**Vertical rack PDU with input metering**

**Who and why**
- Data-centre operators need to feed a full server cabinet from one three-phase supply, without using rack units.
- They must see the load, at the cabinet and over the network, to keep the phases balanced.

**Power**
- Feed: 208 V, three lines and earth, IEC 60309 60 A plug; 48 A a line continuous.
- 18 C13 and 6 C19 outlets. Staff must see which phase pair an outlet loads.
- Branch protection 20 A at most, loaded to 80 %. One overload may take out six outlets at most.
- Plugs draw out at 10 to 50 N (C13) and 15 to 60 N (C19). Each cord can be secured with a 2.5 mm cable tie.

**Fit**
- Hangs on a rear cabinet panel by two keyholes 622.3 mm apart, made for 18 mm heads on 10 mm necks, in sheet up to 2 mm. One person hangs and removes it without tools.
- Outlets open sideways, parallel to the panel. The side opposite the panel faces the aisle.
- At most 1,016 mm long, 65 mm out from the panel side (hanging points included) and 125 mm across the panel.
- At most 6 kg without cord.

**Duty and safety**
- Runs continuously at 60 °C ambient, without a fan.
- The cord withstands a 156 N pull with no load on its terminals.
- IP20; earth path 0.1 ohm at most.
- The display and network electronics can be replaced while the servers run.
- Connections: five RJ45 (network, sensors, neighbouring units) and one USB-A.

**Making it**
- 4,000 a year.
- We are an electrical-equipment maker with our own sheet-metal shop. Our press brake cannot fold a deep, narrow U. Wiring is done by hand.

# The design

**Six circuits from one feed**

The feed gives 208 x 48 x 1.73 = 17.3 kW. There is no neutral, so every outlet sits between two lines. Three phase pairs carry 48 / 1.73 = 27.7 A each. A 20 A breaker may carry 16 A continuously, so each pair needs two: 13.9 A a circuit when balanced. That makes six banks of one C19 and three C13, and an overload takes out four outlets. Both lines are live, so each breaker has two poles. I buy hydraulic-magnetic ones, because they trip on current rather than on heat, and the cabinet is at 60 °C. Each phase pair gets its own outlet colour: dark, grey or white.

**Twenty-four outlets in 1,016 mm**

A C13 boss is 23 x 15.8 mm, with a 3 mm groove round it for the plug's shroud and a 2 mm wall. With its long side along the strip it needs a pitch of 31 mm. Set across, it averages 24 mm. The first choice would add 18 x 7 = 126 mm and make the unit 1,041 mm long, so the outlets go across.

In a straight row, each outlet leaves about 8 mm free at either side. That is too little for a tie slot with a screw boss behind it, which together take nearly 11 mm. I stagger the rows by 16 mm, which gathers about 16 mm of room on one side of each outlet. An outlet's 33 mm plus the 16 mm stagger is 49 mm, and this sets the body's width at 52 mm.

**Breakers in the side, boards behind**

Six breakers in the outlet face would add at least 6 x 38 = 228 mm, which is too long. They go in the side toward the aisle instead, with flush rockers that a passing knock cannot trip. Each reaches 37.2 mm into the body and leaves 13.6 mm beside it for the feed wires.

The depth is then a stack: 27 mm of outlets, strips and cap, 20 mm for load wires, 38 mm of breaker, and 27 mm for the metering boards, whose current transformers stand up between the breakers. The total is 112 mm, inside the 125 allowed.

**A long box that can still be wired**

A closed tube 915 mm long cannot be wired by hand, and a U 110 mm deep and 52 mm wide is beyond the brake. So the housing is two steel sheets, each with one tall leg and one short. The channel has the outlet face, the side toward the panel and a 13 mm lip. The rear cover has the back, the aisle side and a 38 mm leg. They close sideways and are screwed flush.

Both are 1.2 mm DC01. Together they weigh about 2.2 kg; at 2 mm they would add 1.5 kg to an estimated 4.9 kg and break the 6 kg limit.

The C13 blocks replace the face over its whole width. The C19 outlets are separate snap-in mouldings, so steel remains round them and ties the two sides together.

**Gripping plugs, feeding contacts**

Wiring 24 outlets singly means 72 terminations. Instead, tinned copper strips link the contacts: two live strips a bank and one earth strip a group, 15 in all, each with one M4 terminal. A strip is 4.4 x 1.2 mm, so 16 A gives 3.0 A/mm². Beside a contact slot 2.9 mm of width remains, and it is 4.6 A/mm².

Contacts are 0.6 mm phosphor bronze, two leaves each. I estimate 13 N a leaf on C13 and 18 N on C19. Six leaves at a friction of 0.17 to 0.45 give 13 to 35 N and 18 to 49 N a plug.

A glass-filled PBT cap behind each group keeps the strips 2.6 mm apart with ribs. It takes the push of a plug, and its blades shut the tie slots against live metal.

**Cord pull and earth**

A 6 AWG type W cord carries an estimated 62 A at 60 °C. It is 28 mm thick and needs an M40 gland 80 mm long. On a flat end wall the gland would stick out and take knocks. I set it in a step 98 mm long and 57 mm high, under the first outlets, where it adds no length.

The 156 N pull acts 27.8 mm above the plate's foot. If the 44 mm wide foot bend took it all, the stress would be 156 x 27.8 / (44 x 2² / 6) = 148 MPa in 2 mm steel. In 1.2 mm it would be 411 MPa, and the plate would yield. DC01 is only sure to bear 140 MPa, so even at 2 mm the foot needs help from the plate's side flange. That share has to be worked out before release; if it is too small, the plate must be thicker. For now the inlet plate is 2 mm, and so is the plain end plate, which takes knocks.

The earth core is the longest, so it would pull off last. It lands on an M6 stud that also clamps the inlet plate to the cover. All five steel panels have such a stud, with a toothed washer on bare metal.

**A controller that comes out live**

A controller fixed inside would mean opening the mains space to change it. Mine is a 147 mm module in the face, held by two captive screws. It plugs into a socket in a steel bay, and only 5 V, data and an earth cross that socket. Plastic grows more than steel, about 0.46 mm over this length at 70 °C, so the seat leaves 0.55 mm at each end. Four of the five jacks form a 33 mm square, beside the USB socket, the network jack, the display and three keys.

**Made and bought**

At 4,000 a year the steel is turret-punched and folded, then powder coated, except the bay, which is galvanised sheet. Threads are formed collars, and earth points are masked. Channel and cover are too long to tumble, so their rims are brushed to a 0.3 mm break by hand.

Outlets, caps and controller shells are injection moulded with draft and cores open to the rear. One tool makes all three colours of C13 block. Contacts and strips come from progressive dies, which need flat blanks and generous bends. The mounting buttons are cold headed. The insulating liners, vent baffle and display window are cut on steel-rule dies.

I buy the breakers, transformers, 5 V supply, distribution block, gland, cord, jacks, display and screws.

**Order of assembly**

1. Stake and solder the contacts to the strips, away from plastic.
2. Fit distribution block, end plates with gland and cord, earth stacks, boards and breakers to the cover.
3. Put the outlets into the channel, then strips, caps, bay and supply.
4. Lay the halves side by side, wire them, and close them sideways with the wires in sight.
5. Add the buttons, plug in the controller, then test and calibrate.

**Check against the brief**

- Feed, 48 A a line: met by the sizing; the temperature rise is to be tested.
- 18 C13 and 6 C19: met. Phase pairs visible: three colours part them, but a legend that names each colour's pair isn't in the model yet and must be added.
- Load seen at the cabinet and over the network: to be tested; each bank has a current transformer, and the controller has a display and a network jack.
- Branch protection and outlets lost: met, 20 A breakers at up to 16 A, and four outlets.
- Plug forces: to be tested; estimated 13 to 35 N and 18 to 49 N.
- Cable ties: met, 3 mm slots for 2.5 mm ties.
- Size: met, 915 x 57 x 111.8 mm over button heads and outlets.
- Mass: to be tested; estimated 4.9 kg.
- Hanging: open. The buttons are 622.3 mm apart, and the unit lifts off by hand. Their necks are 2.5 mm long, but the fillet under the head leaves 2.0 mm straight, so a 2 mm panel has no play for coat or tolerance. The necks must be made longer; the 65 mm limit leaves 8 mm for it.
- 60 °C without a fan: to be tested. About 25 W leaves through 0.30 m² of surface; at 8 W/m²K that is 10 K.
- Cord pull: not shown yet, as the foot's bend alone is over 140 MPa; the gland's grip and the whole path are to be tested.
- IP20: met by design; vents are 2 mm and have a baffle.
- Earth path: to be tested.
- Live replacement: met, with a screwdriver.
- RJ45 and USB: met.

Weak spots, which I accept but for the one marked open:

- The vents are all near one end and face the panel, so the steel sheds most of the heat.
- A C19 contact's bronze tail runs hard: 16 A through 5.3 mm², in a metal with about a seventh of copper's conductivity. It loses about 30 mW into its strip.
- The contact leaves have little reserve: a tighter throat would make them yield. This one stays open: their stress with the thickest blade and tightest throat, and the force they lose in the heat, are still to be calculated.
- The 5 V supply hangs on one phase pair; if that fails, the display and network go dark.
- The outlets have no latch for locking cords, only the tie slots.

design.py (build123d, millimetres) builds the pieces and their assembly, and ends with product, the parts list, where each made piece names the folder of its shop programs. Its other words: bodies: what moves as one, the first standing still; joins: how the copies of a body hold; joints: a tree, each at 0 in the pose drawn; after: joints that move first; holds_by: the pair that keeps a setting, or hand, or load; flexible: thin and springy; stops: copies that meet at the end of a range; cables: drawn only; order: each copy with the way it comes from, and how far; show: about six seconds of the product at work; stands: false if it is held, hung or bolted down; mounted: what a wall, door or bench holds; set: formed after fitting; comes_out: pulls right out; yearly: how many are made in a year; spec: the ratings, loads, sizes and flows of such a product; tools: tool points with their payload. Part 1 of 2:

FILE: design.py
"""Vertical three-phase rack PDU with input metering: 18 C13 and 6 C19 outlets in six banks."""
from math import hypot, radians, tan

from build123d import *


# Housing
LENGTH, WIDTH, FACE_Z, RIM_Z = 915, 52, 110, 27.5
T, R, GAP = 1.2, 1.2, 0.2  # sheet, inner bend radius, play for the coat
BREAK = 0.3  # along the rims of channel and cover and round the breakers, where hands go
PLATE_T = 2  # the end plates take the cord's pull and knocks
NEST = WIDTH / 2 - T - GAP  # half width of what lies between the sides
STEP_X, STEP_Z = 98, 57
TAIL_X = 10
COVER_X, COVER_H = (STEP_X + PLATE_T + GAP, LENGTH - TAIL_X - PLATE_T - GAP), 38
LIP_Z, LIP_SCREW = 97, (89, 102)  # the face hooks inside the cover's tall far side
COVER_SCREWS = [(147 + 182.5 * i, 32) for i in range(5)]
VENT_D, VENT_AT, VENT_PITCH, VENT_COUNT = 2, (160, 8), (8, 4), (21, 5)  # in the near side
BAFFLE_X, BAFFLE_Z, BAFFLE_GAP, FILM_T = (155, 325), (4, 27, 37), 1.5, 0.5  # no straight way leads from a vent to live metal
ANCHORS, ANCHOR = [(x, COVER_SCREWS[0][1]) for x in (400, 465, 640, 730)], (14, 3, 2.5)  # bridges that the feeds are tied to
TAB, TAB_HOLE, FOOT, FOOT_W, FOOT_Y, RELIEF = 15, 9.5, 30, 44, 12, 2.5  # flanges of the end plates
STUD_D, STUD_HOLE, FOOT_STUD, COVER_STUD, SIDE_STUD, BAY_STUD = 6, 6.6, (22, 7), (440, 0), (252, 62), (0, -16)  # earth studs
INLET_TAPS, END_TAPS = (70, 82), (47, 82)  # heights of their screws in the far side
SINK_D, CLEAR_D, COLLAR_H, FLUSH_L, FORMING_L = 5.2, 3.5, 1.1, 5, 10  # a collar strips at 3.9 kN, its M3 screw breaks at 2.1
BUTTON_X, BUTTON_PITCH, BUTTON_Z, SPARE = 137.5, 622.3, 73, 18.5  # cabinet keyholes, 24.5 in apart
BUTTON_D, BUTTON_HEAD, NECK_D, NECK_H, BUTTON_BORE, BUTTON_SINK, BUTTON_R = 18, 2.5, 10, 2.5, 4.4, 9, 0.5
BUTTONS = [(BUTTON_X + i * BUTTON_PITCH, BUTTON_Z) for i in (0, 1)]
GLAND_M, GLAND_AF, SLEEVE_D, SLEEVE_L, CORD_D, CORD_IN = 40, 44, 38, 80, 28, 15  # for a 6/4 type W cord
GLAND_Z = 30

# Outlets, about the middle of a colour group; an outlet's own +x is its earth side
GROUPS = [124.5, 379.5, 790.5]
FLANGE, WALL, DRAFT, PLAY = 1.8, 2, 0.5, 0.2
ROOT_R = WALL / 2  # in the corners behind a moulded face
TOP_Z = FACE_Z + FLANGE
BLOCK_L, BLOCK_SEAT, BLOCK_SCREW = 147, 3, (2.5, 103)
C13_PITCH, C13_SHIFT, C13_ROW = 48, 11.2, 8
C13_BOSS, C13_CHAMFER, C13_GROOVE, C13_DEPTH, C13_SLOT = (15.8, 23), 5.2, 3, 18, (4.8, 2.4)  # IEC 60320 sheet F
C13_PINS = [(-2, -7), (2, 0), (-2, 7)]
C19_X, C19_FLANGE, C19_SHIFT = 101, (40, 43), 2
C19_BOSS, C19_R, C19_GROOVE, C19_DEPTH, C19_SLOT = (20, 28), 2.5, 3.3, 20, (2.4, 6.6)  # IEC 60320 sheet J
C19_PINS = [(-4, 6.5), (4, 0), (-4, -6.5)]
BODY_H, FLOOR, CELL_RIB, FUNNEL, LEAD_IN = 21.6, 1.6, 1.4, 0.3, 0.4
C13_CORES = [((-4.4, 0), (4.2, 5.6))]  # place and size of the pockets between the cells
C19_CORES = [((-4, 0), (5.6, 3)), ((4, 10), (5.6, 5.2)), ((4, -9), (5.6, 7))]
TIE, TIE_BRIDGE, TIE_WALL, C13_TIE, C19_TIE = (14, 3), 4, 1.2, 15, 17.7
TIE_H, TIE_R, TIE_GUIDE = 3, 7.5, 7  # the curved floor turns a tie's tip up again
C19_HALF = [b / 2 + C19_GROOVE + WALL for b in C19_BOSS]
ARM_W, ARM_L, SLIT, BARB = 8, 12, 1.6, 0.7  # snap arms; their barbs end 0.25 under the coated face
POST_W, PILOT_D, C13_POST, C19_POST, SIDE_LUG, SIDE_DEPTH = 6, 2.5, 20, (17.5, 13), (6.6, 4.2), 7.4
C19_WINDOW = (-C19_HALF[0] - PLAY, C19_POST[0] + POST_W / 2 + PLAY, C19_HALF[1] + PLAY)
HALVES = [Rot(0, 0, 0), Rot(0, 0, 180)]  # a group's second bank is its first, turned round
BANK_C13 = [Pos(-C13_PITCH - C13_SHIFT, -C13_ROW), Pos(-C13_PITCH + C13_SHIFT, C13_ROW) * HALVES[1], Pos(-C13_SHIFT, -C13_ROW)]
BANK_C19 = Pos(-C19_X, 0) * HALVES[1]
C13S, C19S = [h * at for h in HALVES for at in BANK_C13], [h * BANK_C19 for h in HALVES]
C13_TIES, C19_TIES = [at * Pos(0, C13_ROW + C13_TIE) for at in C13S], [Pos(C19_TIE, 0) * Rot(0, 0, 90)]
C13_POSTS = [at * Pos(0, C13_ROW + C13_POST) for at in C13S]

# Contacts, bus strips and rear cap
LEAF_T, LEAF_R, WEB_R, LEAF_Y, BASE_Z, BASE_OVER = 0.6, 2.4, 1.2, 2.3, (3.3, 8), 0.3
C13_LEAF, C19_LEAF = (4.8, 0.95), (7.2, 0.9)  # width and throat: a blade of 2 is pressed with 13 and 18 N a leaf
ROOT_Z, THROAT_Z, LIP = 8.6, 13.5, (1.5, 16)  # the lips lie 5.5 under the face
TAIL_W, TAIL_Y, SHOULDER_Z, KNEE_Z, TAIL_L, SPLAY, TAIL_SLOT = 4.4, 0.35, 2.5, -3.6, 2, 45, (4.8, 1.5)
C13_SEATS = [Pos(pin) for pin in C13_PINS]
C19_SEATS = [Pos(x, y) * Rot(0, 0, turn) for x, y, turn in ((-4, 7, 90), (4, 0, 90), (-4, -7, -90))]  # the live ones 0.5 outside their blades
BUS_T, BUS_R, BUS_W, BUS_PITCH, BUS_RUN, BUS_GAP = 1.2, 0.8, 4.4, 7, 5, 1.8
LIVE_X, LIVE_PAD, EARTH_X, PAD_W = (-99.2, -9.2), (-79, -78), (103, 107.2), (9.4, 10)
LIVE_FEED, FEED_D, FEED_L = (-83, BUS_PITCH + (PAD_W[0] - BUS_W) / 2), 4, 4  # screw terminals; the earth strip has its own in the middle
ZIGZAG = [(-1.5 * C13_PITCH - BUS_RUN, 0), (-1.5 * C13_PITCH, -C13_ROW), (-C13_PITCH - BUS_RUN, -C13_ROW),
          (-C13_PITCH + BUS_RUN, C13_ROW), (-C13_PITCH / 2 - BUS_RUN, C13_ROW), (-C13_PITCH / 2 + BUS_RUN, -C13_ROW)]
CAP_SIZE, CAP_T, CAP_RIB, CAP_WALL, SCREW_HOLE = (244, 44), 2.5, BUS_T + BUS_GAP, 2.6, 3.2
TAIL_PORT, FEED_PORT = (6.4, 4.6), (14.6, 9.2)
BUS_Z = TOP_Z - BODY_H - CAP_RIB
CAP_SCREWS = C13_POSTS + [at * Pos(C19_POST) for at in C19S]
CAP_TIES = C13_TIES + [at * C19_TIES[0] for at in C19S]

# Controller, about the middle of its face
CTRL_X, CTRL_L, CTRL_SEAT, CAPTIVE_X = (GROUPS[1] + GROUPS[2]) / 2, 147, 7, 68.5
CTRL_PLAY = 0.55  # at each end of its seat, so that it still pulls out when hot
KEYS, KEY_D, KEY_PROUD = [(-41.5 + 12.5 * i, 14.5) for i in range(3)], 7.5, 1
KEY_FLANGE, KEY_PLAY, KEY_GRIP, KEY_TRAVEL = (0.8, 1), 0.4, 0.2, 0.3  # play: all round, and over the flange
SCREEN, WINDOW, WINDOW_T, WINDOW_R, VIEW = (-31, -4), (36, 20), 1, 1, (32, 16)
DISPLAY, DISPLAY_PINS, DISPLAY_FRAME, HEADER, HEADER_PINS = (35, 23.5, 2.8), -15, 1.2, (2.5, 10.2, 8.5), (0.6, 8.2, 6)
LAMP, LAMP_D, RESET, RESET_D, USB, USB_SIZE = (-6.5, -3.5), 3, (-6.5, -18), 1.5, (7.5, -9), (14.5, 7)
JACK, JACK_H, NET_JACK = 16.5, 16.5, Pos(7, 11) * Rot(0, 0, 90)
JACK_BLOCK = (35.5, 1.5)
PORTS = [Pos(JACK_BLOCK) * h * Pos(s * JACK / 2, JACK / 2) for h in HALVES for s in (-1, 1)]
PCB_T, PCB_R, CTRL_PCB, TUB, TUB_H, TUB_WALL, TUB_LEAD, TUB_RIM = 1.6, 2, (119, 43), (123.4, 47.6), 23, 1.6, 2, 0.8
CTRL_POSTS, TUB_RESTS = [(x, y) for x in (-55.5, 55.5) for y in (-17, 17)], [(-23, 19), (13, -19), (17, 19)]
FERRULE_D, FERRULE_H, FERRULE_NOSE, KNURL, FLOAT, CAPTIVE_LIFT, STEM_D, STEM_TOP = 7.6, 2.9, 6, 0.1, 0.6, 3, 3.5, -0.5
DOCK, DOCK_PLUG, DOCK_H, DOCK_IN, DOCK_EARS, LEAD_D = (-52, 0), (5, 14), 13, 5, 12, 6
BAY_HALF, BAY_Z, BAY_LIP, BAY_SIDE = 77, 71.5, 62.2, (69, 86)
BAY_SCREWS = [(-54, 80), (62, 80)]

METERS, METER_PCB, STANDOFF_D, STANDOFF_H = [320 + 246 * i for i in range(3)], (120, 42), 4.2, 8
METER_POSTS = [(x, y) for x in (-40, 40) for y in (-17, 17)]
BREAKER_X, BREAKER_Z, BREAKER, BREAKER_SCREWS, BEZEL = 58, 46, (44, 38, 36), (-18.5, 18.5), (26, 14)  # in the far side, toward the aisle
POLE, BLADE_L, SENSE_TAB, POWER_TAB, PIVOT_Z, ROCK = 9.5, 8, 9, 21, 6, 14
CT_AT, CT, CT_HOLE = (29, -9.5), (11, 22, 24), 9
STATE_X, MAINS_Y, MAINS_PITCH, LINK = 17, 16.2, 7.92, (52, -16.5)  # the metering board's connectors
LINER, LINER_R = (124, 44), 2
TERMINAL_X, TERMINAL, TERMINAL_Y, TERMINAL_MOUTH = 193, (50, 42, 30), 7, 2
POLES, CLAMPS = [14 * i for i in (1, 0, -1)], [8 * i - 6 for i in range(4)]  # L1, L2, L3; the four outgoing clamps of each
LUG_T, WASHER_T = 1.2, 0.8
CORD_LUG, EARTH_LUG, FEED_LUG = (6.4, 8, 9, 13, 90), (6.4, 5.5, 9, 8, 90), (4.3, 5, 7, 9, 0)  # hole; the barrel's size, start, length, tilt
SUPPLY_SCREWS, SUPPLY, SUPPLY_Z = [(667, 63), (711, 63)], (54, 24, 22), 56
SUPPLY_X = (SUPPLY_SCREWS[0][0] + SUPPLY_SCREWS[1][0]) / 2
SUPPLY_TAPS = [(x - SUPPLY_X, z - SUPPLY_Z) for x, z in SUPPLY_SCREWS]

UP, DOWN = (Align.CENTER, Align.CENTER, Align.MIN), (Align.CENTER, Align.CENTER, Align.MAX)
CUT, FLIP = Mode.SUBTRACT, Rot(180, 0, 0)
NEAR, FAR = -1, 1


def side(x, z, way, y=WIDTH / 2):
    """A place on the near or far side, with its z pointing outward."""
    return Pos(x, way * y, z) * Rot(-90 * way, 0, 0)


def below(z):
    return Plane((0, 0, z), (1, 0, 0), (0, 0, -1))


def folded(points, t=T, r=R):
    """The section of a sheet whose middle follows the points."""
    with BuildSketch() as s:
        with BuildLine():
            FilletPolyline(*points, radius=r + t / 2)
        trace(line_width=t)
    return s.sketch


def u_section(back, near, far):
    """The middle of a sheet folded to a U; near and far are the (half width, height) at which its legs end."""
    mid = back + (T / 2 if near[1] > back else -T / 2)
    return [(T / 2 - near[0], near[1]), (T / 2 - near[0], mid), (far[0] - T / 2, mid), (far[0] - T / 2, far[1])]


def rim(sheet):
    """The edges on both sides of a sheet's cut faces."""
    cuts = sheet.faces().filter_by(lambda face: 2 * face.area < T * face.outer_wire().length)
    return cuts.edges().filter_by(lambda edge: edge.length > 1.1 * T)


def countersinks(places):
    with Locations(*places):
        CounterSinkHole(CLEAR_D / 2, SINK_D / 2, T + 1, 90)


def tapped_collars(places, d=3, t=T):
    with Locations(*places):
        Cylinder((d + t) / 2, t + COLLAR_H, align=DOWN)
        Hole(d / 2, t + COLLAR_H)


# ---- Housing

CHANNEL_SECTION = u_section(FACE_Z, (WIDTH / 2, RIM_Z), (NEST, LIP_Z))
COVER_SECTION = u_section(0, (NEST, COVER_H), (WIDTH / 2, FACE_Z - BLOCK_SEAT))
BAY_SIDES = u_section(BAY_Z, (NEST, BAY_SIDE[1]), (NEST, BAY_SIDE[1]))
BAY_END = [(BAY_HALF - T / 2, BAY_Z + T / 2), (BAY_HALF - T / 2, FACE_Z - CTRL_SEAT - T / 2), (BAY_LIP, FACE_Z - CTRL_SEAT - T / 2)]
BAY_SECTION = [*[(-x, z) for x, z in BAY_END[::-1]], *BAY_END]
SEATS = [*[(x, BLOCK_L + 2 * PLAY, BLOCK_SEAT) for x in GROUPS], (CTRL_X, CTRL_L + 2 * CTRL_PLAY, CTRL_SEAT)]
WINDOWS = [(x + s * (C19_X + (C19_WINDOW[0] + C19_WINDOW[1]) / 2), C19_WINDOW[1] - C19_WINDOW[0], 2 * C19_WINDOW[2])
           for x in GROUPS for s in (-1, 1)]
BREAKERS = [side(x + end * BREAKER_X, BREAKER_Z, FAR) * FLIP for x in METERS for end in (-1, 1)]
COVER_STUDS = [(STEP_X + FOOT_STUD[0], FOOT_STUD[1]), (LENGTH - TAIL_X - FOOT_STUD[0], -FOOT_STUD[1]), COVER_STUD]
STANDOFFS = [Pos(x, 0) * Pos(at) for x in METERS for at in METER_POSTS]

# Flush screws, as (x, z, side) in the sides and (x, y) under the cover and the bay
BLOCK_FIX = [(x - s * BLOCK_SCREW[0], BLOCK_SCREW[1], s) for s in (NEAR, FAR) for x in GROUPS]
COVER_FIX = [(x, z, NEAR) for x, z in COVER_SCREWS]
LIP_FIX = [(x + s * LIP_SCREW[0], LIP_SCREW[1], FAR) for x in GROUPS for s in (-1, 1)]
BAY_FIX = [(CTRL_X + x, z, s) for s in (NEAR, FAR) for x, z in BAY_SCREWS]
SUPPLY_FIX = [(x, z, NEAR) for x, z in SUPPLY_SCREWS]
PLATE_FIX = [*[(TAB_HOLE, z, FAR) for z in INLET_TAPS], *[(LENGTH - TAB_HOLE, z, FAR) for z in END_TAPS]]
FOOT_FIX = [(x, s * FOOT_Y) for x in (STEP_X + TAB_HOLE, LENGTH - TAIL_X - TAB_HOLE) for s in (-1, 1)]
BREAKER_FIX = [(at.position.X + x, BREAKER_Z, FAR) for at in BREAKERS for x in BREAKER_SCREWS]
TERMINAL_FIX = [(TERMINAL_X, s * TERMINAL_Y) for s in (-1, 1)]
DOCK_FIX = [(DOCK[0], s * DOCK_EARS) for s in (-1, 1)]
SHEET_FIX = COVER_FIX + BAY_FIX + SUPPLY_FIX + PLATE_FIX + LIP_FIX + BREAKER_FIX
NEAR_FIX, FAR_FIX = ([at for at in BLOCK_FIX + SHEET_FIX if at[2] == way] for way in (NEAR, FAR))
BUTTON_TAPS = [(x + dx, z, NEAR) for x, z in BUTTONS for dx in (0, SPARE)]


def make_channel():
    with BuildPart() as p:
        extrude(Plane.YZ * folded(CHANNEL_SECTION), LENGTH, dir=(1, 0, 0))
        Box(2 * STEP_X, WIDTH, STEP_Z, align=UP, mode=CUT)
        for x, length, depth in SEATS:
            with Locations((x, 0, FACE_Z)):
                Box(length, WIDTH, depth, align=DOWN, mode=CUT)
                Box(length, NEST, FACE_Z, align=(Align.CENTER, Align.MIN, Align.MAX), mode=CUT)
        chamfer(rim(p), BREAK)
        for x, length, width in WINDOWS:
            with Locations((x, 0, FACE_Z)):
                Box(length, width, T, align=DOWN, mode=CUT)
        countersinks([side(*at) for at in NEAR_FIX])
        tapped_collars([side(*at, NEST) for at in LIP_FIX])
        tapped_collars([side(*at) for at in BUTTON_TAPS], 4)
        with Locations(side(*SIDE_STUD, NEAR)):
            Hole(STUD_D / 2, T)
    return p.part


def bridge(length, width, high):
    """A strip of the sheet, cut along both sides and raised inward."""
    under = [(-length / 2, 0), (high - length / 2, -high), (length / 2 - high, -high), (length / 2, 0)]
    with BuildPart() as p:
        with BuildSketch(Plane.XZ):
            Polygon(*[(x, z - T) for x, z in under], *under[::-1], align=None)
        extrude(amount=width / 2, both=True)
    return p.part


def make_cover():
    anchor = bridge(*ANCHOR)
    with BuildPart() as p:
        extrude(Plane.YZ * folded(COVER_SECTION), LENGTH, dir=(1, 0, 0))
        Box(2 * COVER_X[0], WIDTH, STEP_Z, align=UP, mode=CUT)
        with Locations((LENGTH, 0, 0)):
            Box(2 * (LENGTH - COVER_X[1]), WIDTH, RIM_Z, align=UP, mode=CUT)
            Box(2 * (LENGTH - COVER_X[1]), 2 * NEST, COVER_H, align=UP, mode=CUT)
        with Locations((CTRL_X, 0, FACE_Z)):
            Box(SEATS[-1][1], WIDTH, CTRL_SEAT, align=DOWN, mode=CUT)
        with Locations(*BREAKERS):
            Box(BEZEL[0] + 2 * PLAY, BEZEL[1] + 2 * PLAY, T, align=UP, mode=CUT)
        chamfer(rim(p), BREAK)
        with Locations(side(*VENT_AT, NEAR, NEST)), GridLocations(*VENT_PITCH, *VENT_COUNT, align=Align.MIN):
            Hole(VENT_D / 2, T)
        with Locations(*[side(*at, NEAR, NEST) for at in ANCHORS]):
            Box(*ANCHOR[:2], T, align=DOWN, mode=CUT)
            add(anchor)
        with Locations(*STANDOFFS):
            Hole(STANDOFF_D / 2, T)
        with Locations(*COVER_STUDS):
            Hole(STUD_D / 2, T)
        countersinks([Pos(at) * FLIP for at in FOOT_FIX + TERMINAL_FIX] + [side(*at) for at in FAR_FIX])
        tapped_collars([side(*at, NEST) for at in COVER_FIX])
    return p.part


def plate_section(step, ledge):
    """End wall, ledge, lower wall and foot."""
    mid = PLATE_T / 2
    return [(mid, FACE_Z - T - GAP), (mid, ledge + mid), (step + mid, ledge + mid), (step + mid, T + mid), (step + FOOT, T + mid)]


def plate_flange(way):
    mid = PLATE_T / 2
    return [(mid, 0), (mid, way * (NEST - mid)), (TAB, way * (NEST - mid))]


def flange_span(ledge):
    return ledge + PLATE_T + R + RELIEF, LIP_Z - GAP


def stepped_plate(step, ledge, taps, way):
    (low, high), bend = flange_span(ledge), PLATE_T + R
    with BuildPart() as p:
        extrude(Plane.XZ * folded(plate_section(step, ledge), PLATE_T), NEST, both=True)
        with Locations((0, way * NEST, low - RELIEF)):
            Box(2 * PLATE_T, 2 * bend, FACE_Z, align=UP, mode=CUT)
        with Locations((0, -way * NEST, FACE_Z - T - R)):
            Box(2 * PLATE_T, 2 * R, FACE_Z, align=UP, mode=CUT)
        with Locations((step, -NEST, 0), (step, NEST, 0)):
            Box(2 * FOOT, 2 * NEST - FOOT_W, T + bend, align=UP, mode=CUT)
        extrude(Plane.XY.offset(low) * folded(plate_flange(way), PLATE_T), high - low, dir=(0, 0, 1))
        tapped_collars([side(TAB_HOLE, z, way, NEST) for z in taps], t=PLATE_T)
        tapped_collars([Pos(step + TAB_HOLE, s * FOOT_Y, T) * FLIP for s in (-1, 1)], t=PLATE_T)
        with Locations((step + FOOT_STUD[0], FOOT_STUD[1], T)):  # the earth stud's nut draws the bare foot onto the bare cover
            Hole(STUD_HOLE / 2, PLATE_T)
    return p.part


def make_inlet_plate():
    with BuildPart() as p:
        add(stepped_plate(STEP_X, STEP_Z, INLET_TAPS, FAR))
        with Locations(Pos(STEP_X, 0, GLAND_Z) * Rot(0, 90, 0)):
            Hole(GLAND_M / 2 + PLAY, PLATE_T)
    return p.part


def make_end_plate():
    return stepped_plate(TAIL_X, RIM_Z, END_TAPS, NEAR)


def make_bay():
    with BuildPart() as p:
        extrude(Plane.XZ * folded(BAY_SECTION), NEST - T - R, both=True)
        extrude(Plane.YZ * folded(BAY_SIDES), BAY_SIDE[0], both=True)
        tapped_collars([side(x, z, s, NEST) for x, z in BAY_SCREWS for s in (NEAR, FAR)])
        tapped_collars([Pos(s * CAPTIVE_X, 0, FACE_Z - CTRL_SEAT) for s in (-1, 1)])
        countersinks([Pos(*at, BAY_Z) * FLIP for at in DOCK_FIX])
        with Locations((*DOCK, BAY_Z)):
            Hole(LEAD_D / 2, T)
        with Locations((*BAY_STUD, BAY_Z)):
            Hole(STUD_D / 2, T)
    return p.part


def make_button():
    with BuildPart() as p:
        Cylinder(NECK_D / 2, NECK_H, align=UP)
        with Locations((0, 0, NECK_H)):
            Cylinder(BUTTON_D / 2, BUTTON_HEAD, align=UP)
        fillet(p.edges().filter_by(GeomType.CIRCLE).filter_by(lambda e: e.center().Z > 0), BUTTON_R)
        with Locations((0, 0, NECK_H + BUTTON_HEAD)):
            CounterSinkHole(BUTTON_BORE / 2, BUTTON_SINK / 2, counter_sink_angle=90)
    return p.part


def make_liner():
    with BuildPart() as p:
        with BuildSketch():
            RectangleRounded(*LINER, LINER_R)
            with Locations(*METER_POSTS):
                Circle(STANDOFF_D / 2 + PLAY / 2, mode=CUT)
        extrude(amount=FILM_T)
    return p.part

BAFFLE_SECTION = [(FILM_T / 2, BAFFLE_Z[2]), (FILM_T / 2, BAFFLE_Z[1]),
                  (FILM_T / 2 + BAFFLE_GAP, BAFFLE_Z[1] - BAFFLE_GAP), (FILM_T / 2 + BAFFLE_GAP, BAFFLE_Z[0])]


def make_baffle():
    """Stuck to the wall above the vents, it hangs clear behind them"""
    with BuildPart() as p:
        extrude(Plane.YZ * folded(BAFFLE_SECTION, FILM_T, FILM_T), BAFFLE_X[1] - BAFFLE_X[0], dir=(1, 0, 0))
    return p.part


# ---- Outlets

def c13_outline(grow, rounded=True):
    a, b, c = C13_BOSS[0] / 2 + grow, C13_BOSS[1] / 2 + grow, C13_CHAMFER + grow * (2 - 2 ** 0.5)
    with BuildSketch() as s:
        Polygon((-a, -b), (a - c, -b), (a, c - b), (a, b - c), (a - c, b), (-a, b), align=None)
        if rounded:
            fillet(s.vertices(), 2 + grow / 2)
    return s.sketch


def c19_outline(grow):
    with BuildSketch() as s:
        RectangleRounded(C19_BOSS[0] + 2 * grow, C19_BOSS[1] + 2 * grow, C19_R + grow / 2)
    return s.sketch


def groove(outline, width, depth):
    """The room for the plug's shroud, round the boss."""
    with BuildPart() as p:
        extrude(below(0) * outline(width), depth, taper=DRAFT)
        extrude(Plane.XY.offset(-depth) * outline(0), depth, taper=DRAFT, mode=CUT)
    return p.part


def cell(width):
    """Leads a contact in, fits round its base, and holds its web down with a rib"""
    start, end, high = -width / 2 - BASE_OVER - PLAY, width / 2 + BASE_OVER + WEB_R + LEAF_T + PLAY, BODY_H - FLANGE
    with BuildPart() as p:
        for grow, deep, taper in ((0, high, DRAFT), (LEAD_IN, LEAD_IN, 45)):
            with BuildSketch(), Locations(((start + end) / 2, 0)):
                Rectangle(end - start + 2 * grow, 2 * (LEAF_Y + PLAY + grow) + LEAF_T)
            extrude(amount=deep, taper=taper)
        fillet(p.edges().group_by(Axis.Z)[-1], ROOT_R)
        with BuildSketch(below(high)), Locations((end, 0)):
            Rectangle(2 * CELL_RIB, CELL_RIB)
        extrude(amount=high - BASE_Z[1] - PLAY / 2, taper=DRAFT, mode=CUT)
    return p.part


def outlet_room(ring, pins, slot, seats, leaf, cores):
    """Groove, a cell for each contact, the pockets between these, and the blades' funnelled slots."""
    room = cell(leaf[0])
    with BuildPart() as p:
        with BuildSketch(Plane.XY.offset(-BODY_H)):
            for at, size in cores:
                with Locations(at):
                    Rectangle(*size)
        extrude(amount=BODY_H - FLANGE, taper=DRAFT)
        fillet(p.edges() - p.edges().group_by(Axis.Z)[0], ROOT_R)
        with Locations(*[Pos(0, 0, -BODY_H) * at for at in seats]):
            add(room)
        with BuildSketch(below(0)):
            with Locations(*pins):
                Rectangle(slot[0] + 2 * FUNNEL, slot[1] + 2 * FUNNEL)
        extrude(amount=FUNNEL, taper=45)
        with Locations(*pins):
            Box(*slot, FLANGE + ROOT_R, align=DOWN)
        add(ring)
    return p.part


def tie_slots(places):
    """A slot with a bridge, for a cable tie; a blade of the rear cap enters its funnel, shuts it and is its floor."""
    with BuildSketch(*[at * below(0).location for at in places]) as guides:
        Rectangle(TIE[0] + 2 * TIE_WALL, TIE[1] + 2 * TIE_WALL)
    extrude(guides.sketch, TIE_GUIDE, taper=DRAFT)
    for grow, high, taper in ((tan(radians(DRAFT)) * TIE_GUIDE, TIE_GUIDE, DRAFT), (LEAD_IN, LEAD_IN, 45)):
        with BuildSketch(*[at * Pos(0, 0, -TIE_GUIDE) for at in places]) as slots:
            Rectangle(TIE[0] + 2 * grow, TIE[1] + 2 * grow)
        extrude(slots.sketch, high, taper=taper, mode=CUT)
    with Locations(*places):
        Box(TIE_BRIDGE, TIE[1] + TIE_WALL, TIE_WALL, align=DOWN)


def posts(places, top, bottom):
    """Screw bosses that hang from top to bottom, cored for thread-forming screws"""
    high = top - bottom
    with BuildSketch(*[at * below(top).location for at in places]) as s:
        RectangleRounded(POST_W, POST_W, 1)
    extrude(s.sketch, high, taper=DRAFT)
    with Locations(*[at * Pos(0, 0, bottom) for at in places]):
        Cone(PILOT_D / 2, PILOT_D / 2 - high * tan(radians(DRAFT)), high, align=UP, mode=CUT)


SIDE_PILOTS = [side(-s * BLOCK_SCREW[0], BLOCK_SCREW[1] - TOP_Z, s, NEST) for s in (NEAR, FAR)]


def make_c13_block():
    band, cup = FLANGE + BLOCK_SEAT, c13_outline(C13_GROOVE + WALL, rounded=False)
    room = outlet_room(groove(c13_outline, C13_GROOVE, C13_DEPTH), C13_PINS, C13_SLOT, C13_SEATS, C13_LEAF, C13_CORES)
    relief = groove(c13_outline, C13_GROOVE, BODY_H - C13_DEPTH - FLOOR)  # keeps the groove's floor thin
    with BuildPart() as p:
        with BuildSketch(Plane.XY.offset(-band)):
            RectangleRounded(BLOCK_L, WIDTH, 1.5)
        extrude(amount=band, taper=DRAFT)
        fillet(p.edges().group_by(Axis.Z)[-1], 0.5)
        with BuildSketch(below(-band)):
            RectangleRounded(BLOCK_L - 2 * PLAY, 2 * NEST, 1)
        extrude(amount=BODY_H - band, taper=DRAFT)
        with BuildSketch(Plane.XY.offset(-BODY_H)) as pockets:  # cored from the rear
            Rectangle(BLOCK_L - 2 * WALL, 2 * (NEST - WALL))
            with Locations(*C13S):
                add(cup, mode=CUT)
            fillet(pockets.vertices(), 0.8)
        extrude(amount=BODY_H - FLANGE, taper=DRAFT, mode=CUT)
        with BuildSketch(*[h * below(-FLANGE).location for h in HALVES]):  # a side screw bites in the wall and in a lug behind it
            with Locations((BLOCK_SCREW[0], NEST - SIDE_DEPTH + SIDE_LUG[1] / 2)):
                Rectangle(*SIDE_LUG)
        extrude(amount=FACE_Z - BLOCK_SCREW[1] + SIDE_LUG[0] / 2, taper=DRAFT)
        posts(C13_POSTS, -FLANGE, -BODY_H)
        tie_slots(C13_TIES)
        with Locations(*C13S):
            add([room, Pos(0, 0, -BODY_H) * FLIP * relief], mode=CUT)
        with Locations(*SIDE_PILOTS):
            Hole(PILOT_D / 2, SIDE_DEPTH + PLAY)
    return p.part


def make_c19_outlet():
    room = outlet_room(groove(c19_outline, C19_GROOVE, C19_DEPTH), C19_PINS, C19_SLOT, C19_SEATS, C19_LEAF, C19_CORES)
    tip, out = -FLANGE - SLIT, C19_HALF[1]
    with BuildPart() as p:
        with BuildSketch(Plane.XY.offset(-FLANGE)):
            with Locations((C19_SHIFT, 0)):
                RectangleRounded(*C19_FLANGE, 1)
        extrude(amount=FLANGE, taper=DRAFT)
        extrude(below(-FLANGE) * c19_outline(C19_GROOVE + WALL), BODY_H - FLANGE, taper=DRAFT)
        posts([Pos(C19_POST)], -FLANGE, -BODY_H)
        tie_slots(C19_TIES)
        add(room, mode=CUT)
        with BuildSketch(Plane.XZ):  # slits that free a snap arm in each side wall
            with Locations((0, -FLANGE)):
                Rectangle(ARM_W + 2 * SLIT, ARM_L + SLIT, align=(Align.CENTER, Align.MAX))
            with Locations((0, tip)):
                Rectangle(ARM_W, ARM_L, align=(Align.CENTER, Align.MAX), mode=CUT)
        slit = extrude(amount=WALL, both=True, mode=Mode.PRIVATE)
        with Locations((0, out - WALL / 2), (0, WALL / 2 - out)):
            add(slit, mode=CUT)
        with BuildSketch(Plane.YZ):
            Polygon((out - 1, tip), (out - 1, tip - ARM_L / 2), (out + BARB, tip - 0.8), (out + BARB, tip), align=None)
            mirror(about=Plane.YZ)
        extrude(amount=ARM_W / 2, both=True)
    return p.part


def leaf_section(throat, splay=SPLAY):
    """The middle of one side of a contact: tail, shoulder, base, throat and lip."""
    knee = Vector(TAIL_Y, KNEE_Z)
    tail = [knee + Vector(0, -TAIL_L).rotate(Axis.Z, splay), *[knee] * bool(splay)]
    return [*[(at.X, at.Y) for at in tail], (TAIL_Y, -BUS_GAP), (LEAF_Y, SHOULDER_Z), (LEAF_Y, ROOT_Z), (throat, THROAT_Z), LIP]


def base_section(width):
    end, web = -width / 2 - BASE_OVER, width / 2 + BASE_OVER + WEB_R + LEAF_T / 2
    return [(end, -LEAF_Y), (web, -LEAF_Y), (web, LEAF_Y), (end, LEAF_Y)]


def contact(width, throat, splay=SPLAY):
    """Two leaves on a U. Their shoulders sit on the strip; their tails pass its slot, and are staked apart and soldered."""
    with BuildPart() as p:
        extrude(Plane.YZ * folded(leaf_section(throat, splay), LEAF_T, LEAF_R), width / 2, both=True)
        with Locations((width / 2 - TAIL_W, 0, BASE_Z[0])):
            Box(width, 4 * LEAF_Y, BODY_H, align=(Align.MAX, Align.CENTER, Align.MAX), mode=CUT)
        mirror(about=Plane.XZ)
        extrude(Plane.XY.offset(BASE_Z[0]) * folded(base_section(width), LEAF_T, WEB_R), BASE_Z[1] - BASE_Z[0], dir=(0, 0, 1))
    return p.part


def make_c13_contact():
    return contact(*C13_LEAF)


def make_c19_contact():
    return contact(*C19_LEAF)


def beside(path, d):
    """The path moved d to its left, with mitred corners."""
    points = [Vector(at) for at in path]
    lefts = [Vector(a.Y - b.Y, b.X - a.X).normalized() for a, b in zip(points, points[1:])]
    lefts = [lefts[0], *lefts, lefts[-1]]
    return [tuple(at + (m + n) * (d / (1 + m.dot(n))))[:2] for at, m, n in zip(points, lefts, lefts[1:])]


def live_outline(way):
    path, pad = [(LIVE_X[0], 0), *ZIGZAG, (LIVE_X[1], -C13_ROW)], way * (LIVE_FEED[1] + PAD_W[0] / 2)
    inner, outer = (beside(path, way * (BUS_PITCH + s * BUS_W / 2)) for s in (-1, 1))
    end = LIVE_PAD[way == FAR]
    shoulder = [(end, outer[0][1]), outer[1]] if way == FAR else []  # the near pad runs into the first slant
    return [(LIVE_X[0], pad), (end, pad), *shoulder, *outer[2:], *inner[::-1]][::-way]


def earth_outline():
    (neck, end), (middle, pad), slope = EARTH_X, (w / 2 for w in PAD_W), BUS_RUN / C13_ROW
    half, slant = [(-neck, 0), *ZIGZAG, (-BUS_RUN, -C13_ROW)], hypot(1, slope) * BUS_W / 2
    edge = beside(half + [(-x, -y) for x, y in half[::-1]], -BUS_W / 2) + [(neck, -pad), (end, -pad), (end, pad), (neck, pad)]
    edge[len(half):len(half)] = [(slant - slope * middle, -middle), (middle, -middle), (middle, (middle - slant) / slope)]
    return edge + [(-x, -y) for x, y in edge]


# The near, earth and far contact of each outlet in a bank, and the places of their tails
C13_BANK = [[at * seat for seat in C13_SEATS[::way]] for at, way in zip(BANK_C13, (1, -1, 1))]
C19_BANK = [[BANK_C19 * seat for seat in C19_SEATS]]
TAILS = [[seats[i] * Pos((leaf[0] - TAIL_W) / 2, 0) for bank, leaf in ((C13_BANK, C13_LEAF), (C19_BANK, C19_LEAF)) for seats in bank] for i in range(3)]
STRIPS = {"near": (live_outline(NEAR), (LIVE_FEED[0], -LIVE_FEED[1]), TAILS[0]), "far": (live_outline(FAR), LIVE_FEED, TAILS[2]),
          "earth": (earth_outline(), (0, 0), [h * at for h in HALVES for at in TAILS[1]])}  # outline, terminal, slots
LAID = [(HALVES[0], "earth"), *[(h, kind) for h in HALVES for kind in ("near", "far")]]
FEEDS = [h * Pos(STRIPS[kind][1]) * Rot(0, 0, 90 if kind == "earth" else 180) for h, kind in LAID]  # x: the way of the lug


def strip_face(kind, grow=0):
    with BuildSketch() as s:
        Polygon(*STRIPS[kind][0], align=None)
        offset(amount=grow) if grow else fillet(s.vertices(), BUS_R)
    return s.sketch


def bus_strip(kind):
    _, feed, slots = STRIPS[kind]
    outline = strip_face(kind)
    with BuildPart() as p:
        with BuildSketch():
            add(outline)
            with Locations(*slots):
                RectangleRounded(*TAIL_SLOT, PLAY, mode=CUT)
        extrude(amount=BUS_T)
        tapped_collars([Pos(feed) * FLIP], FEED_D, BUS_T)
    return p.part


def make_near_strip():
    return bus_strip("near")


def make_far_strip():
    return bus_strip("far")


def make_earth_strip():
    return bus_strip("earth")


def tie_floor():
    with BuildPart() as p:
        with BuildSketch():
            Rectangle(*TIE)
        extrude(amount=TOP_Z - BUS_Z, taper=DRAFT)
        with Locations((0, 0, TOP_Z - BUS_Z - TIE_H + TIE_R)):
            Cylinder(TIE_R, TIE[1], rotation=(90, 0, 0), mode=CUT)
    return p.part


def make_rear_cap():
    """Backs a group's strips, parts them with ribs that stand over them, and shuts the tie slots of its eight outlets"""
    walls, grooves = ([h * strip_face(kind, grow) for h, kind in LAID] for grow in (CAP_WALL, PLAY))
    blade = tie_floor()
    with BuildPart() as p:
        with BuildSketch():
            RectangleRounded(*CAP_SIZE, 2)
            with Locations(*CAP_SCREWS):
                RectangleRounded(POST_W, POST_W, 1)
            with Locations(*[h * at for h, kind in LAID for at in STRIPS[kind][2]]):
                RectangleRounded(*TAIL_PORT, 0.5, mode=CUT)
            with Locations(*[at * Pos((FEED_PORT[0] - FEED_PORT[1]) / 2, 0) for at in FEEDS]):
                RectangleRounded(*FEED_PORT, 2, mode=CUT)
        extrude(amount=-CAP_T)
        with BuildSketch():
            add(walls)
            with Locations(*CAP_SCREWS):
                RectangleRounded(POST_W, POST_W, 1)
            with Locations(*C13_TIES):  # a blade's foot runs into the ribs and the boss beside it
                Rectangle(TIE[0] + CAP_WALL, TIE[1])
                Rectangle(POST_W, C13_POST - C13_TIE, align=(Align.CENTER, Align.MIN))
            add(grooves, mode=CUT)
        extrude(amount=CAP_RIB)
        with Locations(*CAP_SCREWS):
            Hole(SCREW_HOLE / 2)
        with Locations(*CAP_TIES):
            add(blade)
    return p.part


# ---- Controller

CAPTIVES = [Pos(s * CAPTIVE_X, 0) for s in (-1, 1)]
PCB_Z = -JACK_H - PCB_T


def make_shell():
    with BuildPart() as p:
        with BuildSketch(Plane.XY.offset(-CTRL_SEAT)):
            RectangleRounded(CTRL_L, WIDTH, 1)
        extrude(amount=CTRL_SEAT, taper=DRAFT)
        fillet(p.edges().group_by(Axis.Z)[-1], 0.8)
        with BuildSketch(Plane.XY.offset(-CTRL_SEAT)) as hollow:
            RectangleRounded(CTRL_L - 2 * WALL, WIDTH - 2 * WALL, ROOT_R + PLAY)
            with Locations(*CAPTIVES):
                Circle(FERRULE_D / 2 + TUB_WALL, mode=CUT)
            fillet(hollow.vertices().filter_by(lambda v: 0 < abs(v.Y) < FERRULE_D), ROOT_R + PLAY)
        extrude(amount=CTRL_SEAT - WALL, taper=DRAFT, mode=CUT)
        fillet(p.faces().filter_by(Plane.XY).sort_by(Axis.Z)[1].edges(), ROOT_R)
        posts([Pos(at) for at in CTRL_POSTS], -WALL, -JACK_H)
        with BuildSketch(Plane.XY.offset(-WALL)), Locations(SCREEN):  # a frame places the display
            Rectangle(*[size + PLAY + 2 * DISPLAY_FRAME for size in DISPLAY[:2]])
            Rectangle(*[size + PLAY for size in DISPLAY[:2]], mode=CUT)
        extrude(amount=-WALL)
        with Locations(*CAPTIVES):
            Hole(FERRULE_D / 2 - KNURL, FERRULE_H)
            Cone(FERRULE_NOSE / 2 + PLAY / 2, FERRULE_NOSE / 2 + PLAY, CTRL_SEAT, align=DOWN, mode=CUT)
        with BuildSketch():
            with Locations(SCREEN):
                RectangleRounded(WINDOW[0] + PLAY, WINDOW[1] + PLAY, WINDOW_R)
        extrude(amount=-WINDOW_T, mode=CUT)
        with BuildSketch():
            with Locations(*KEYS):
                Circle(KEY_D / 2 + KEY_PLAY)
            for at, size in ((SCREEN, VIEW), (USB, USB_SIZE), (NET_JACK, (JACK, JACK)), (JACK_BLOCK, (2 * JACK, 2 * JACK))):
                with Locations(at):
                    RectangleRounded(size[0] + 2 * PLAY, size[1] + 2 * PLAY, 0.3)
            with Locations(LAMP):
                Circle(LAMP_D / 2 + PLAY)
            with Locations(RESET):  # a pin reaches the reset switch through it
                Circle(RESET_D / 2)
        extrude(amount=-WALL, mode=CUT)
    return p.part


def make_tub():
    """The controller's back"""
    floor = TUB_WALL - TUB_H
    with BuildPart() as p:
        with BuildSketch(below(-WALL)):
            RectangleRounded(*TUB, 3)
        extrude(amount=TUB_H - WALL, taper=DRAFT)
        chamfer(p.edges().group_by(Axis.Z)[0], TUB_LEAD)  # leads it into the bay
        chamfer(p.edges().group_by(Axis.Z)[-1], TUB_RIM)  # clears the round in the shell's corner
        with BuildSketch(below(-WALL)):
            RectangleRounded(TUB[0] - 2 * TUB_WALL, TUB[1] - 2 * TUB_WALL, 3 - TUB_WALL)
        extrude(amount=-floor - WALL, taper=DRAFT, mode=CUT)
        chamfer(p.edges().filter_by_position(Axis.Z, floor - 0.1, floor + 0.1), TUB_LEAD / 2)
        with BuildSketch(Plane.XY.offset(floor)):
            with Locations(*CTRL_POSTS):
                Circle(POST_W / 2)
            with Locations(*TUB_RESTS):
                Circle(POST_W / 4)
        extrude(amount=PCB_Z - floor, taper=DRAFT)
        with BuildSketch(below(-TUB_H)):  # turned round, the controller lands on the dock with this rib, and its screws don't reach
            with Locations((-DOCK[0], 0)):
                Rectangle(2 * POST_W, 0.75 * TUB_WALL)
        extrude(amount=DOCK_IN, taper=DRAFT)
        with Locations(*[(*at, -TUB_H) for at in CTRL_POSTS]):
            Cone(SCREW_HOLE / 2, SCREW_HOLE / 2 + 0.05, TUB_H + PCB_Z, align=UP, mode=CUT)
        with Locations((*DOCK, floor)):
            Box(DOCK_PLUG[0] + 1, DOCK_PLUG[1] + 1, TUB_WALL, align=DOWN, mode=CUT)
    return p.part


def make_key():
    """Its square socket grips the switch's round stem along four lines."""
    with BuildPart() as p:
        with Locations((0, 0, -WALL - KEY_PLAY)):
            Cylinder(KEY_D / 2, WALL + KEY_PLAY + KEY_PROUD, align=UP)
            fillet(p.edges().group_by(Axis.Z)[-1], 0.6)
            Cylinder(KEY_D / 2 + KEY_FLANGE[0], KEY_FLANGE[1], align=DOWN)
        with BuildSketch(below(STEM_TOP)):
            RectangleRounded(STEM_D - KEY_GRIP, STEM_D - KEY_GRIP, 0.5)
        extrude(amount=2 * WALL, mode=CUT)
    return p.part


def make_window():
    with BuildPart() as p:
        with BuildSketch():
            RectangleRounded(*WINDOW, WINDOW_R)
        extrude(amount=WINDOW_T)
    return p.part


def bare_board(size, holes):
    with BuildPart() as p:
        with BuildSketch():
            RectangleRounded(*size, PCB_R)
            with Locations(*holes):
                Circle(SCREW_HOLE / 2, mode=CUT)
        extrude(amount=PCB_T)
    return p.part


def make_controller_board():
    return bare_board(CTRL_PCB, CTRL_POSTS)


def make_metering_board():
    return bare_board(METER_PCB, METER_POSTS)


# ---- Bought parts; knurls, teeth, clinch heads and the gland's rubber insert are drawn plain

def turned(*outline, recess=None):
    """A round part from its (radius, z) outline; recess: the z of a cross recess."""
    with BuildPart() as p:
        with BuildSketch(Plane.XZ):
            Polygon(*outline, align=None)
        revolve(axis=Axis.Z)
        if recess is not None:
            with Locations(Pos(0, 0, recess), Pos(0, 0, recess) * Rot(0, 0, 90)):
                Box(2.6, 0.6, 1, align=DOWN, mode=CUT)
    return p.part


def ring(d, bore, high):
    return turned((bore / 2, 0), (d / 2, 0), (d / 2, high), (bore / 2, high))


def make_flush_screw(length):
    return turned((0, 0), (0, -length), (1.5, -length), (1.5, 1.5 - SINK_D / 2), (SINK_D / 2, 0), recess=0)


def make_pan_screw(d, length, head):
    return turned((0, 2.4), (0, -length), (d / 2, -length), (d / 2, 0), (head / 2, 0), (head / 2, 1.2), (1.7, 2.4), recess=2.4)


def make_button_screw():
    with BuildPart() as p:
        add(turned((0, 0), (0, -8), (2, -8), (2, -2.48), (4.48, 0)))
        with BuildSketch():
            RegularPolygon(1.25, 6, major_radius=False)
        extrude(amount=-1.8, mode=CUT)
    return p.part


def make_nut(flats, bore, high):
    with BuildPart() as p:
        with BuildSketch():
            RegularPolygon(flats / 2, 6, major_radius=False)
            Circle(bore / 2, mode=CUT)
        extrude(amount=high)
    return p.part


def barrel(hole, d, start, length, tilt):
    """Where a lug's barrel begins, with z along it."""
    return Pos(start, 0, d / 2 * bool(tilt)) * Rot(0, tilt, 0)


def make_lug(size):
    hole, d, start, length, _ = size
    with BuildPart() as p:
        with BuildSketch():
            Circle(hole)
            Rectangle(start + 1, 0.7 * d, align=(Align.MIN, Align.CENTER))
            Circle(hole / 2, mode=CUT)
        extrude(amount=LUG_T)
        with Locations(barrel(*size)):
            Cylinder(d / 2, length, align=UP)
    return p.part

def make_gland():
    with BuildPart() as p:
        Cylinder(SLEEVE_D / 2, SLEEVE_L, align=UP)
        fillet(p.edges().group_by(Axis.Z)[-1], 2)
        add(make_nut(GLAND_AF, CORD_D, 8))
        Cylinder(GLAND_M / 2, CORD_IN - 3, align=DOWN)
        Hole(CORD_D / 2 - 0.02)
    return p.part


def make_breaker():
    with BuildPart() as p:
        Box(*BEZEL, T, align=UP)
        with Locations((0, 0, T)):
            Box(*BREAKER, align=UP)
        with Locations(*[(0, s * POLE, z) for s in (-1, 1) for z in (SENSE_TAB, POWER_TAB)]):
            Box(BREAKER[0] + 2 * BLADE_L, 0.8, 6.3)
        Box(BEZEL[0] - 2, BEZEL[1] - 3.6, 2 * PIVOT_Z, align=UP, mode=CUT)
        with Locations((0, 0, PIVOT_Z)):
            Cylinder(1.55, BEZEL[1] + 2, rotation=(90, 0, 0), mode=CUT)
        with Locations(*[(x, 0, T) for x in BREAKER_SCREWS]):
            Hole(1.5, 6)
    return p.part


def make_rocker():
    half, rise = BEZEL[0] / 2 - 3, (BEZEL[0] / 2 - 3) * tan(radians(ROCK))
    with BuildPart() as p:
        with BuildSketch(Plane.XZ):
            Polygon((-half, 0.4), (0, 0.4), (half, 0.4 + rise), (half, 2 * PIVOT_Z), (0, 2 * PIVOT_Z - 2), (-half, 2 * PIVOT_Z - rise), align=None)
        extrude(amount=BEZEL[1] / 2 - 2, both=True)
        with Locations((0, 0, PIVOT_Z)):
            Cylinder(1.5, BEZEL[1] + 1.8, rotation=(90, 0, 0))
    return p.part


def make_transformer():
    with BuildPart() as p:
        Box(*CT, align=UP)
        fillet(p.edges().filter_by(Axis.X).group_by(Axis.Z)[-1], CT[1] / 2 - 1)
        with Locations((0, 0, CT[2] / 2)):
            Cylinder(CT_HOLE / 2, CT[0], rotation=(0, 90, 0), mode=CUT)
    return p.part


def make_terminal_block():
    with BuildPart() as p:
        Box(*TERMINAL, align=UP)
        with Locations(*[(8 - TERMINAL[0] / 2, y, TERMINAL[2]) for y in POLES]):
            Hole(4, 4)
        with Locations(*[(-TERMINAL[0] / 2, y, TERMINAL[2] / 2) for y in POLES]):
            Box(2 * TERMINAL_MOUTH, 9, 9, mode=CUT)
        with Locations(*[(x, y, TERMINAL[2]) for x in CLAMPS for y in POLES]):
            Hole(2.2, TERMINAL_MOUTH)
        with Locations((0, -TERMINAL_Y), (0, TERMINAL_Y)):
            Hole(1.5, 6)
    return p.part


def make_supply():
    with BuildPart() as p:
        Box(*SUPPLY, align=DOWN)
        with Locations(*SUPPLY_TAPS):
            Hole(1.5, 6)
    return p.part


def make_jack():
    """RJ45 jack: mouth 11.9 x 6.8, latch slots 6.3 and 4.06 toward +y, catch 2.4 deep."""
    base, up = -5.3, (Align.CENTER, Align.MIN, Align.MAX)
    with BuildPart() as p:
        Box(JACK - 0.1, JACK - 0.1, JACK_H, align=DOWN)
        with Locations((0, base)):
            Box(11.9, 6.8, 8.8, align=up, mode=CUT)
            Box(6.3, 8.4, 11.2, align=up, mode=CUT)
            Box(4.06, 10.4, 11.2, align=up, mode=CUT)
        with Locations((0, base, -2.4)):
            Box(6.3, 10.4, 8.8, align=up, mode=CUT)
    return p.part


def make_usb():
    """USB type A socket, for a plug of 12 x 4.5."""
    with BuildPart() as p:
        Box(*USB_SIZE, JACK_H, align=DOWN)
        Box(12.5, 5.1, 9, align=DOWN, mode=CUT)
        with Locations((0, 1, -0.5)):
            Box(11.1, 1.8, 9, align=DOWN)
    return p.part


def make_display():
    with BuildPart() as p:
        with Locations((0, 0, -WALL)):
            Box(*DISPLAY, align=DOWN)
        with Locations((DISPLAY_PINS, 0, -WALL - DISPLAY[2])):
            Box(*HEADER[:2], HEADER[0], align=DOWN)
            Box(*HEADER_PINS[:2], HEADER[0] + HEADER_PINS[2], align=DOWN)
    return p.part


def make_display_socket():
    with BuildPart() as p:
        Box(*HEADER, align=UP)
        with Locations((0, 0, HEADER[2])):
            Box(HEADER_PINS[0] + 2 * PLAY, HEADER_PINS[1] + 2 * PLAY, HEADER_PINS[2], align=DOWN, mode=CUT)
        chamfer(p.faces().sort_by(Axis.Z)[-1].inner_wires()[0].edges(), 0.4)
    return p.part


def make_switch():
    with BuildPart() as p:
        Box(6, 6, 3.5, align=UP)
        with Locations((0, 0, 2 - KEY_TRAVEL)):
            Cylinder(STEM_D / 2 + 0.05, 3.5, align=UP, mode=CUT)
    return p.part


def make_dock_socket():
    with BuildPart() as p:
        Box(DOCK_PLUG[0] + 5, DOCK_PLUG[1] + 5, DOCK_H, align=UP)
        Box(DOCK_PLUG[0] + 5, 2 * DOCK_EARS + 7, 7, align=UP)
        Cylinder(LEAD_D / 2 - PLAY, 2 * T, align=DOWN)  # guards the lead from the punched edge
        with Locations((0, 0, DOCK_H)):
            Box(DOCK_PLUG[0] + PLAY, DOCK_PLUG[1] + PLAY, DOCK_IN + PLAY, align=DOWN, mode=CUT)
        chamfer(p.faces().sort_by(Axis.Z)[-1].inner_wires()[0].edges(), 1.5)
        with Locations((0, -DOCK_EARS), (0, DOCK_EARS)):
            Hole(1.5, 6)
    return p.part


# ---- Places of the copies

CTRL = Pos(CTRL_X, 0, FACE_Z)
COLOURS = {"Dark": "#343a46 plastic", "Grey": "#8a8d8c plastic", "White": "#f0f0f0 plastic"}


def on_strips(bank):
    """Place and strip of each contact."""
    return [(Pos(x, 0, TOP_Z - BODY_H) * h * at, f"{kind} strip-{g + 1 if kind == 'Earth' else 2 * g + i + 1}")
            for g, x in enumerate(GROUPS) for i, h in enumerate(HALVES) for seats in bank for at, kind in zip(seats, ("Near", "Earth", "Far"))]


CONTACTS = {"C13 contact": on_strips(C13_BANK), "C19 contact": on_strips(C19_BANK)}
STAKED = {f"{name}-{i}": strip for name, places in CONTACTS.items() for i, (_, strip) in enumerate(places, 1)}
FEED_LUGS = [Pos(x, 0, BUS_Z) * at * FLIP for x in GROUPS for at in FEEDS]
# The earth studs of inlet plate, end plate, cover, channel and bay: place, the steel under the washer, and the way of each lug
STUDS = [(Pos(COVER_STUDS[0]), T + PLATE_T, [0]), (Pos(COVER_STUDS[1]), T + PLATE_T, [70]), (Pos(COVER_STUD), T, [0, 180, 130]),
         (side(*SIDE_STUD, NEAR) * FLIP, T, [0, 180]), (Pos(CTRL_X, 0) * Pos(*BAY_STUD, BAY_Z + T) * FLIP, T, [180, 0])]
LUGS = [at * Pos(0, 0, t + WASHER_T + i * LUG_T) * Rot(0, 0, way) for at, t, ways in STUDS for i, way in enumerate(ways)]
GLAND = Pos(STEP_X, 0, GLAND_Z) * Rot(0, -90, 0)

if __name__ == "__main__":
    block, c19, cap = make_c13_block(), make_c19_outlet(), make_rear_cap()
    c13_contact, c19_contact = make_c13_contact(), make_c19_contact()
    near, far, earth = make_near_strip(), make_far_strip(), make_earth_strip()
    button, liner, meter, key = make_button(), make_liner(), make_metering_board(), make_key()
    flush, forming, button_screw = make_flush_screw(FLUSH_L), make_flush_screw(FORMING_L), make_button_screw()
    pan, tapping = make_pan_screw(3, 6, 5.6), make_pan_screw(2.9, 13, 5.5)
    standoff, stud = ring(STANDOFF_D, 3, STANDOFF_H), Cylinder(STUD_D / 2, 12, align=UP)
    washer, lug, nut, feed_lug = ring(11, 6.4, WASHER_T), make_lug(EARTH_LUG), make_nut(10, STUD_D, 5.2), make_lug(FEED_LUG)
    terminal_screw = turned((0, 4), (0, -FEED_L), (FEED_D / 2, -FEED_L), (FEED_D / 2, 0), (4.2, 0), (4.2, 1.5), (3.5, 1.5), (3.5, 3.2), (2.5, 4), recess=4)
    breaker, rocker, transformer, jack = make_breaker(), make_rocker(), make_transformer(), make_jack()
    switch, stem = make_switch(), Cylinder(STEM_D / 2, JACK_H - 2 + STEM_TOP, align=DOWN)
    lamp = turned((0, 0.4), (0, -JACK_H), (2, -JACK_H), (2, -4), (LAMP_D / 2, -4), (LAMP_D / 2, -0.2), (0.8, 0.4))
    head, neck, collar, lift = 2.5, 1.05, 2, -FERRULE_H - CAPTIVE_LIFT  # radii of the captive screw
    ferrule = turned((head + FLOAT, 0), (head + FLOAT, -2), (neck + FLOAT, -2), (neck + FLOAT, -FERRULE_H), (collar + FLOAT, -FERRULE_H),
                     (collar + FLOAT, -6.5), (FERRULE_NOSE / 2, -6.5), (FERRULE_NOSE / 2, -FERRULE_H), (FERRULE_D / 2, -FERRULE_H), (FERRULE_D / 2, 0))
    captive = turned((0, 0), (0, -9.6), (1.5, -9.6), (1.5, lift - 0.5), (collar, lift - 0.5), (collar, lift), (neck, lift),
                     (neck, -2), (head, -2), (head, 0), recess=0)
    dock_plug = Box(*DOCK_PLUG, FACE_Z + PCB_Z - (BAY_Z + T + DOCK_H - DOCK_IN), align=DOWN)
    assembly = Compound(children=[
        Location() * make_channel(),  # Channel-1
        Location() * make_cover(),  # Rear cover-1
        Location() * make_inlet_plate(),  # Inlet plate-1
        Pos(LENGTH, 0) * HALVES[1] * make_end_plate(),  # End plate-1
        Pos(CTRL_X, 0) * make_bay(),  # Bay-1
        *[side(*at, NEAR) * button for at in BUTTONS],  # Mounting button
        *[side(*at, NEAR) * Pos(0, 0, NECK_H + BUTTON_HEAD) * button_screw for at in BUTTONS],  # Button screw
        Pos(GROUPS[0], 0, TOP_Z) * block,  # Dark C13 block-1
        Pos(GROUPS[1], 0, TOP_Z) * block,  # Grey C13 block-1
        Pos(GROUPS[2], 0, TOP_Z) * block,  # White C13 block-1
        *[Pos(GROUPS[0], 0, TOP_Z) * at * c19 for at in C19S],  # Dark C19 outlet
        *[Pos(GROUPS[1], 0, TOP_Z) * at * c19 for at in C19S],  # Grey C19 outlet
        *[Pos(GROUPS[2], 0, TOP_Z) * at * c19 for at in C19S],  # White C19 outlet
        *[at * c13_contact for at, _ in CONTACTS["C13 contact"]],  # C13 contact
        *[at * c19_contact for at, _ in CONTACTS["C19 contact"]],  # C19 contact
        *[Pos(x, 0, BUS_Z) * h * near for x in GROUPS for h in HALVES],  # Near strip
        *[Pos(x, 0, BUS_Z) * h * far for x in GROUPS for h in HALVES],  # Far strip
        *[Pos(x, 0, BUS_Z) * earth for x in GROUPS],  # Earth strip
        *[Pos(x, 0, BUS_Z) * cap for x in GROUPS],  # Rear cap
        *[Pos(x, 0, BUS_Z - CAP_T) * at * FLIP * tapping for x in GROUPS for at in CAP_SCREWS],  # Cap screw
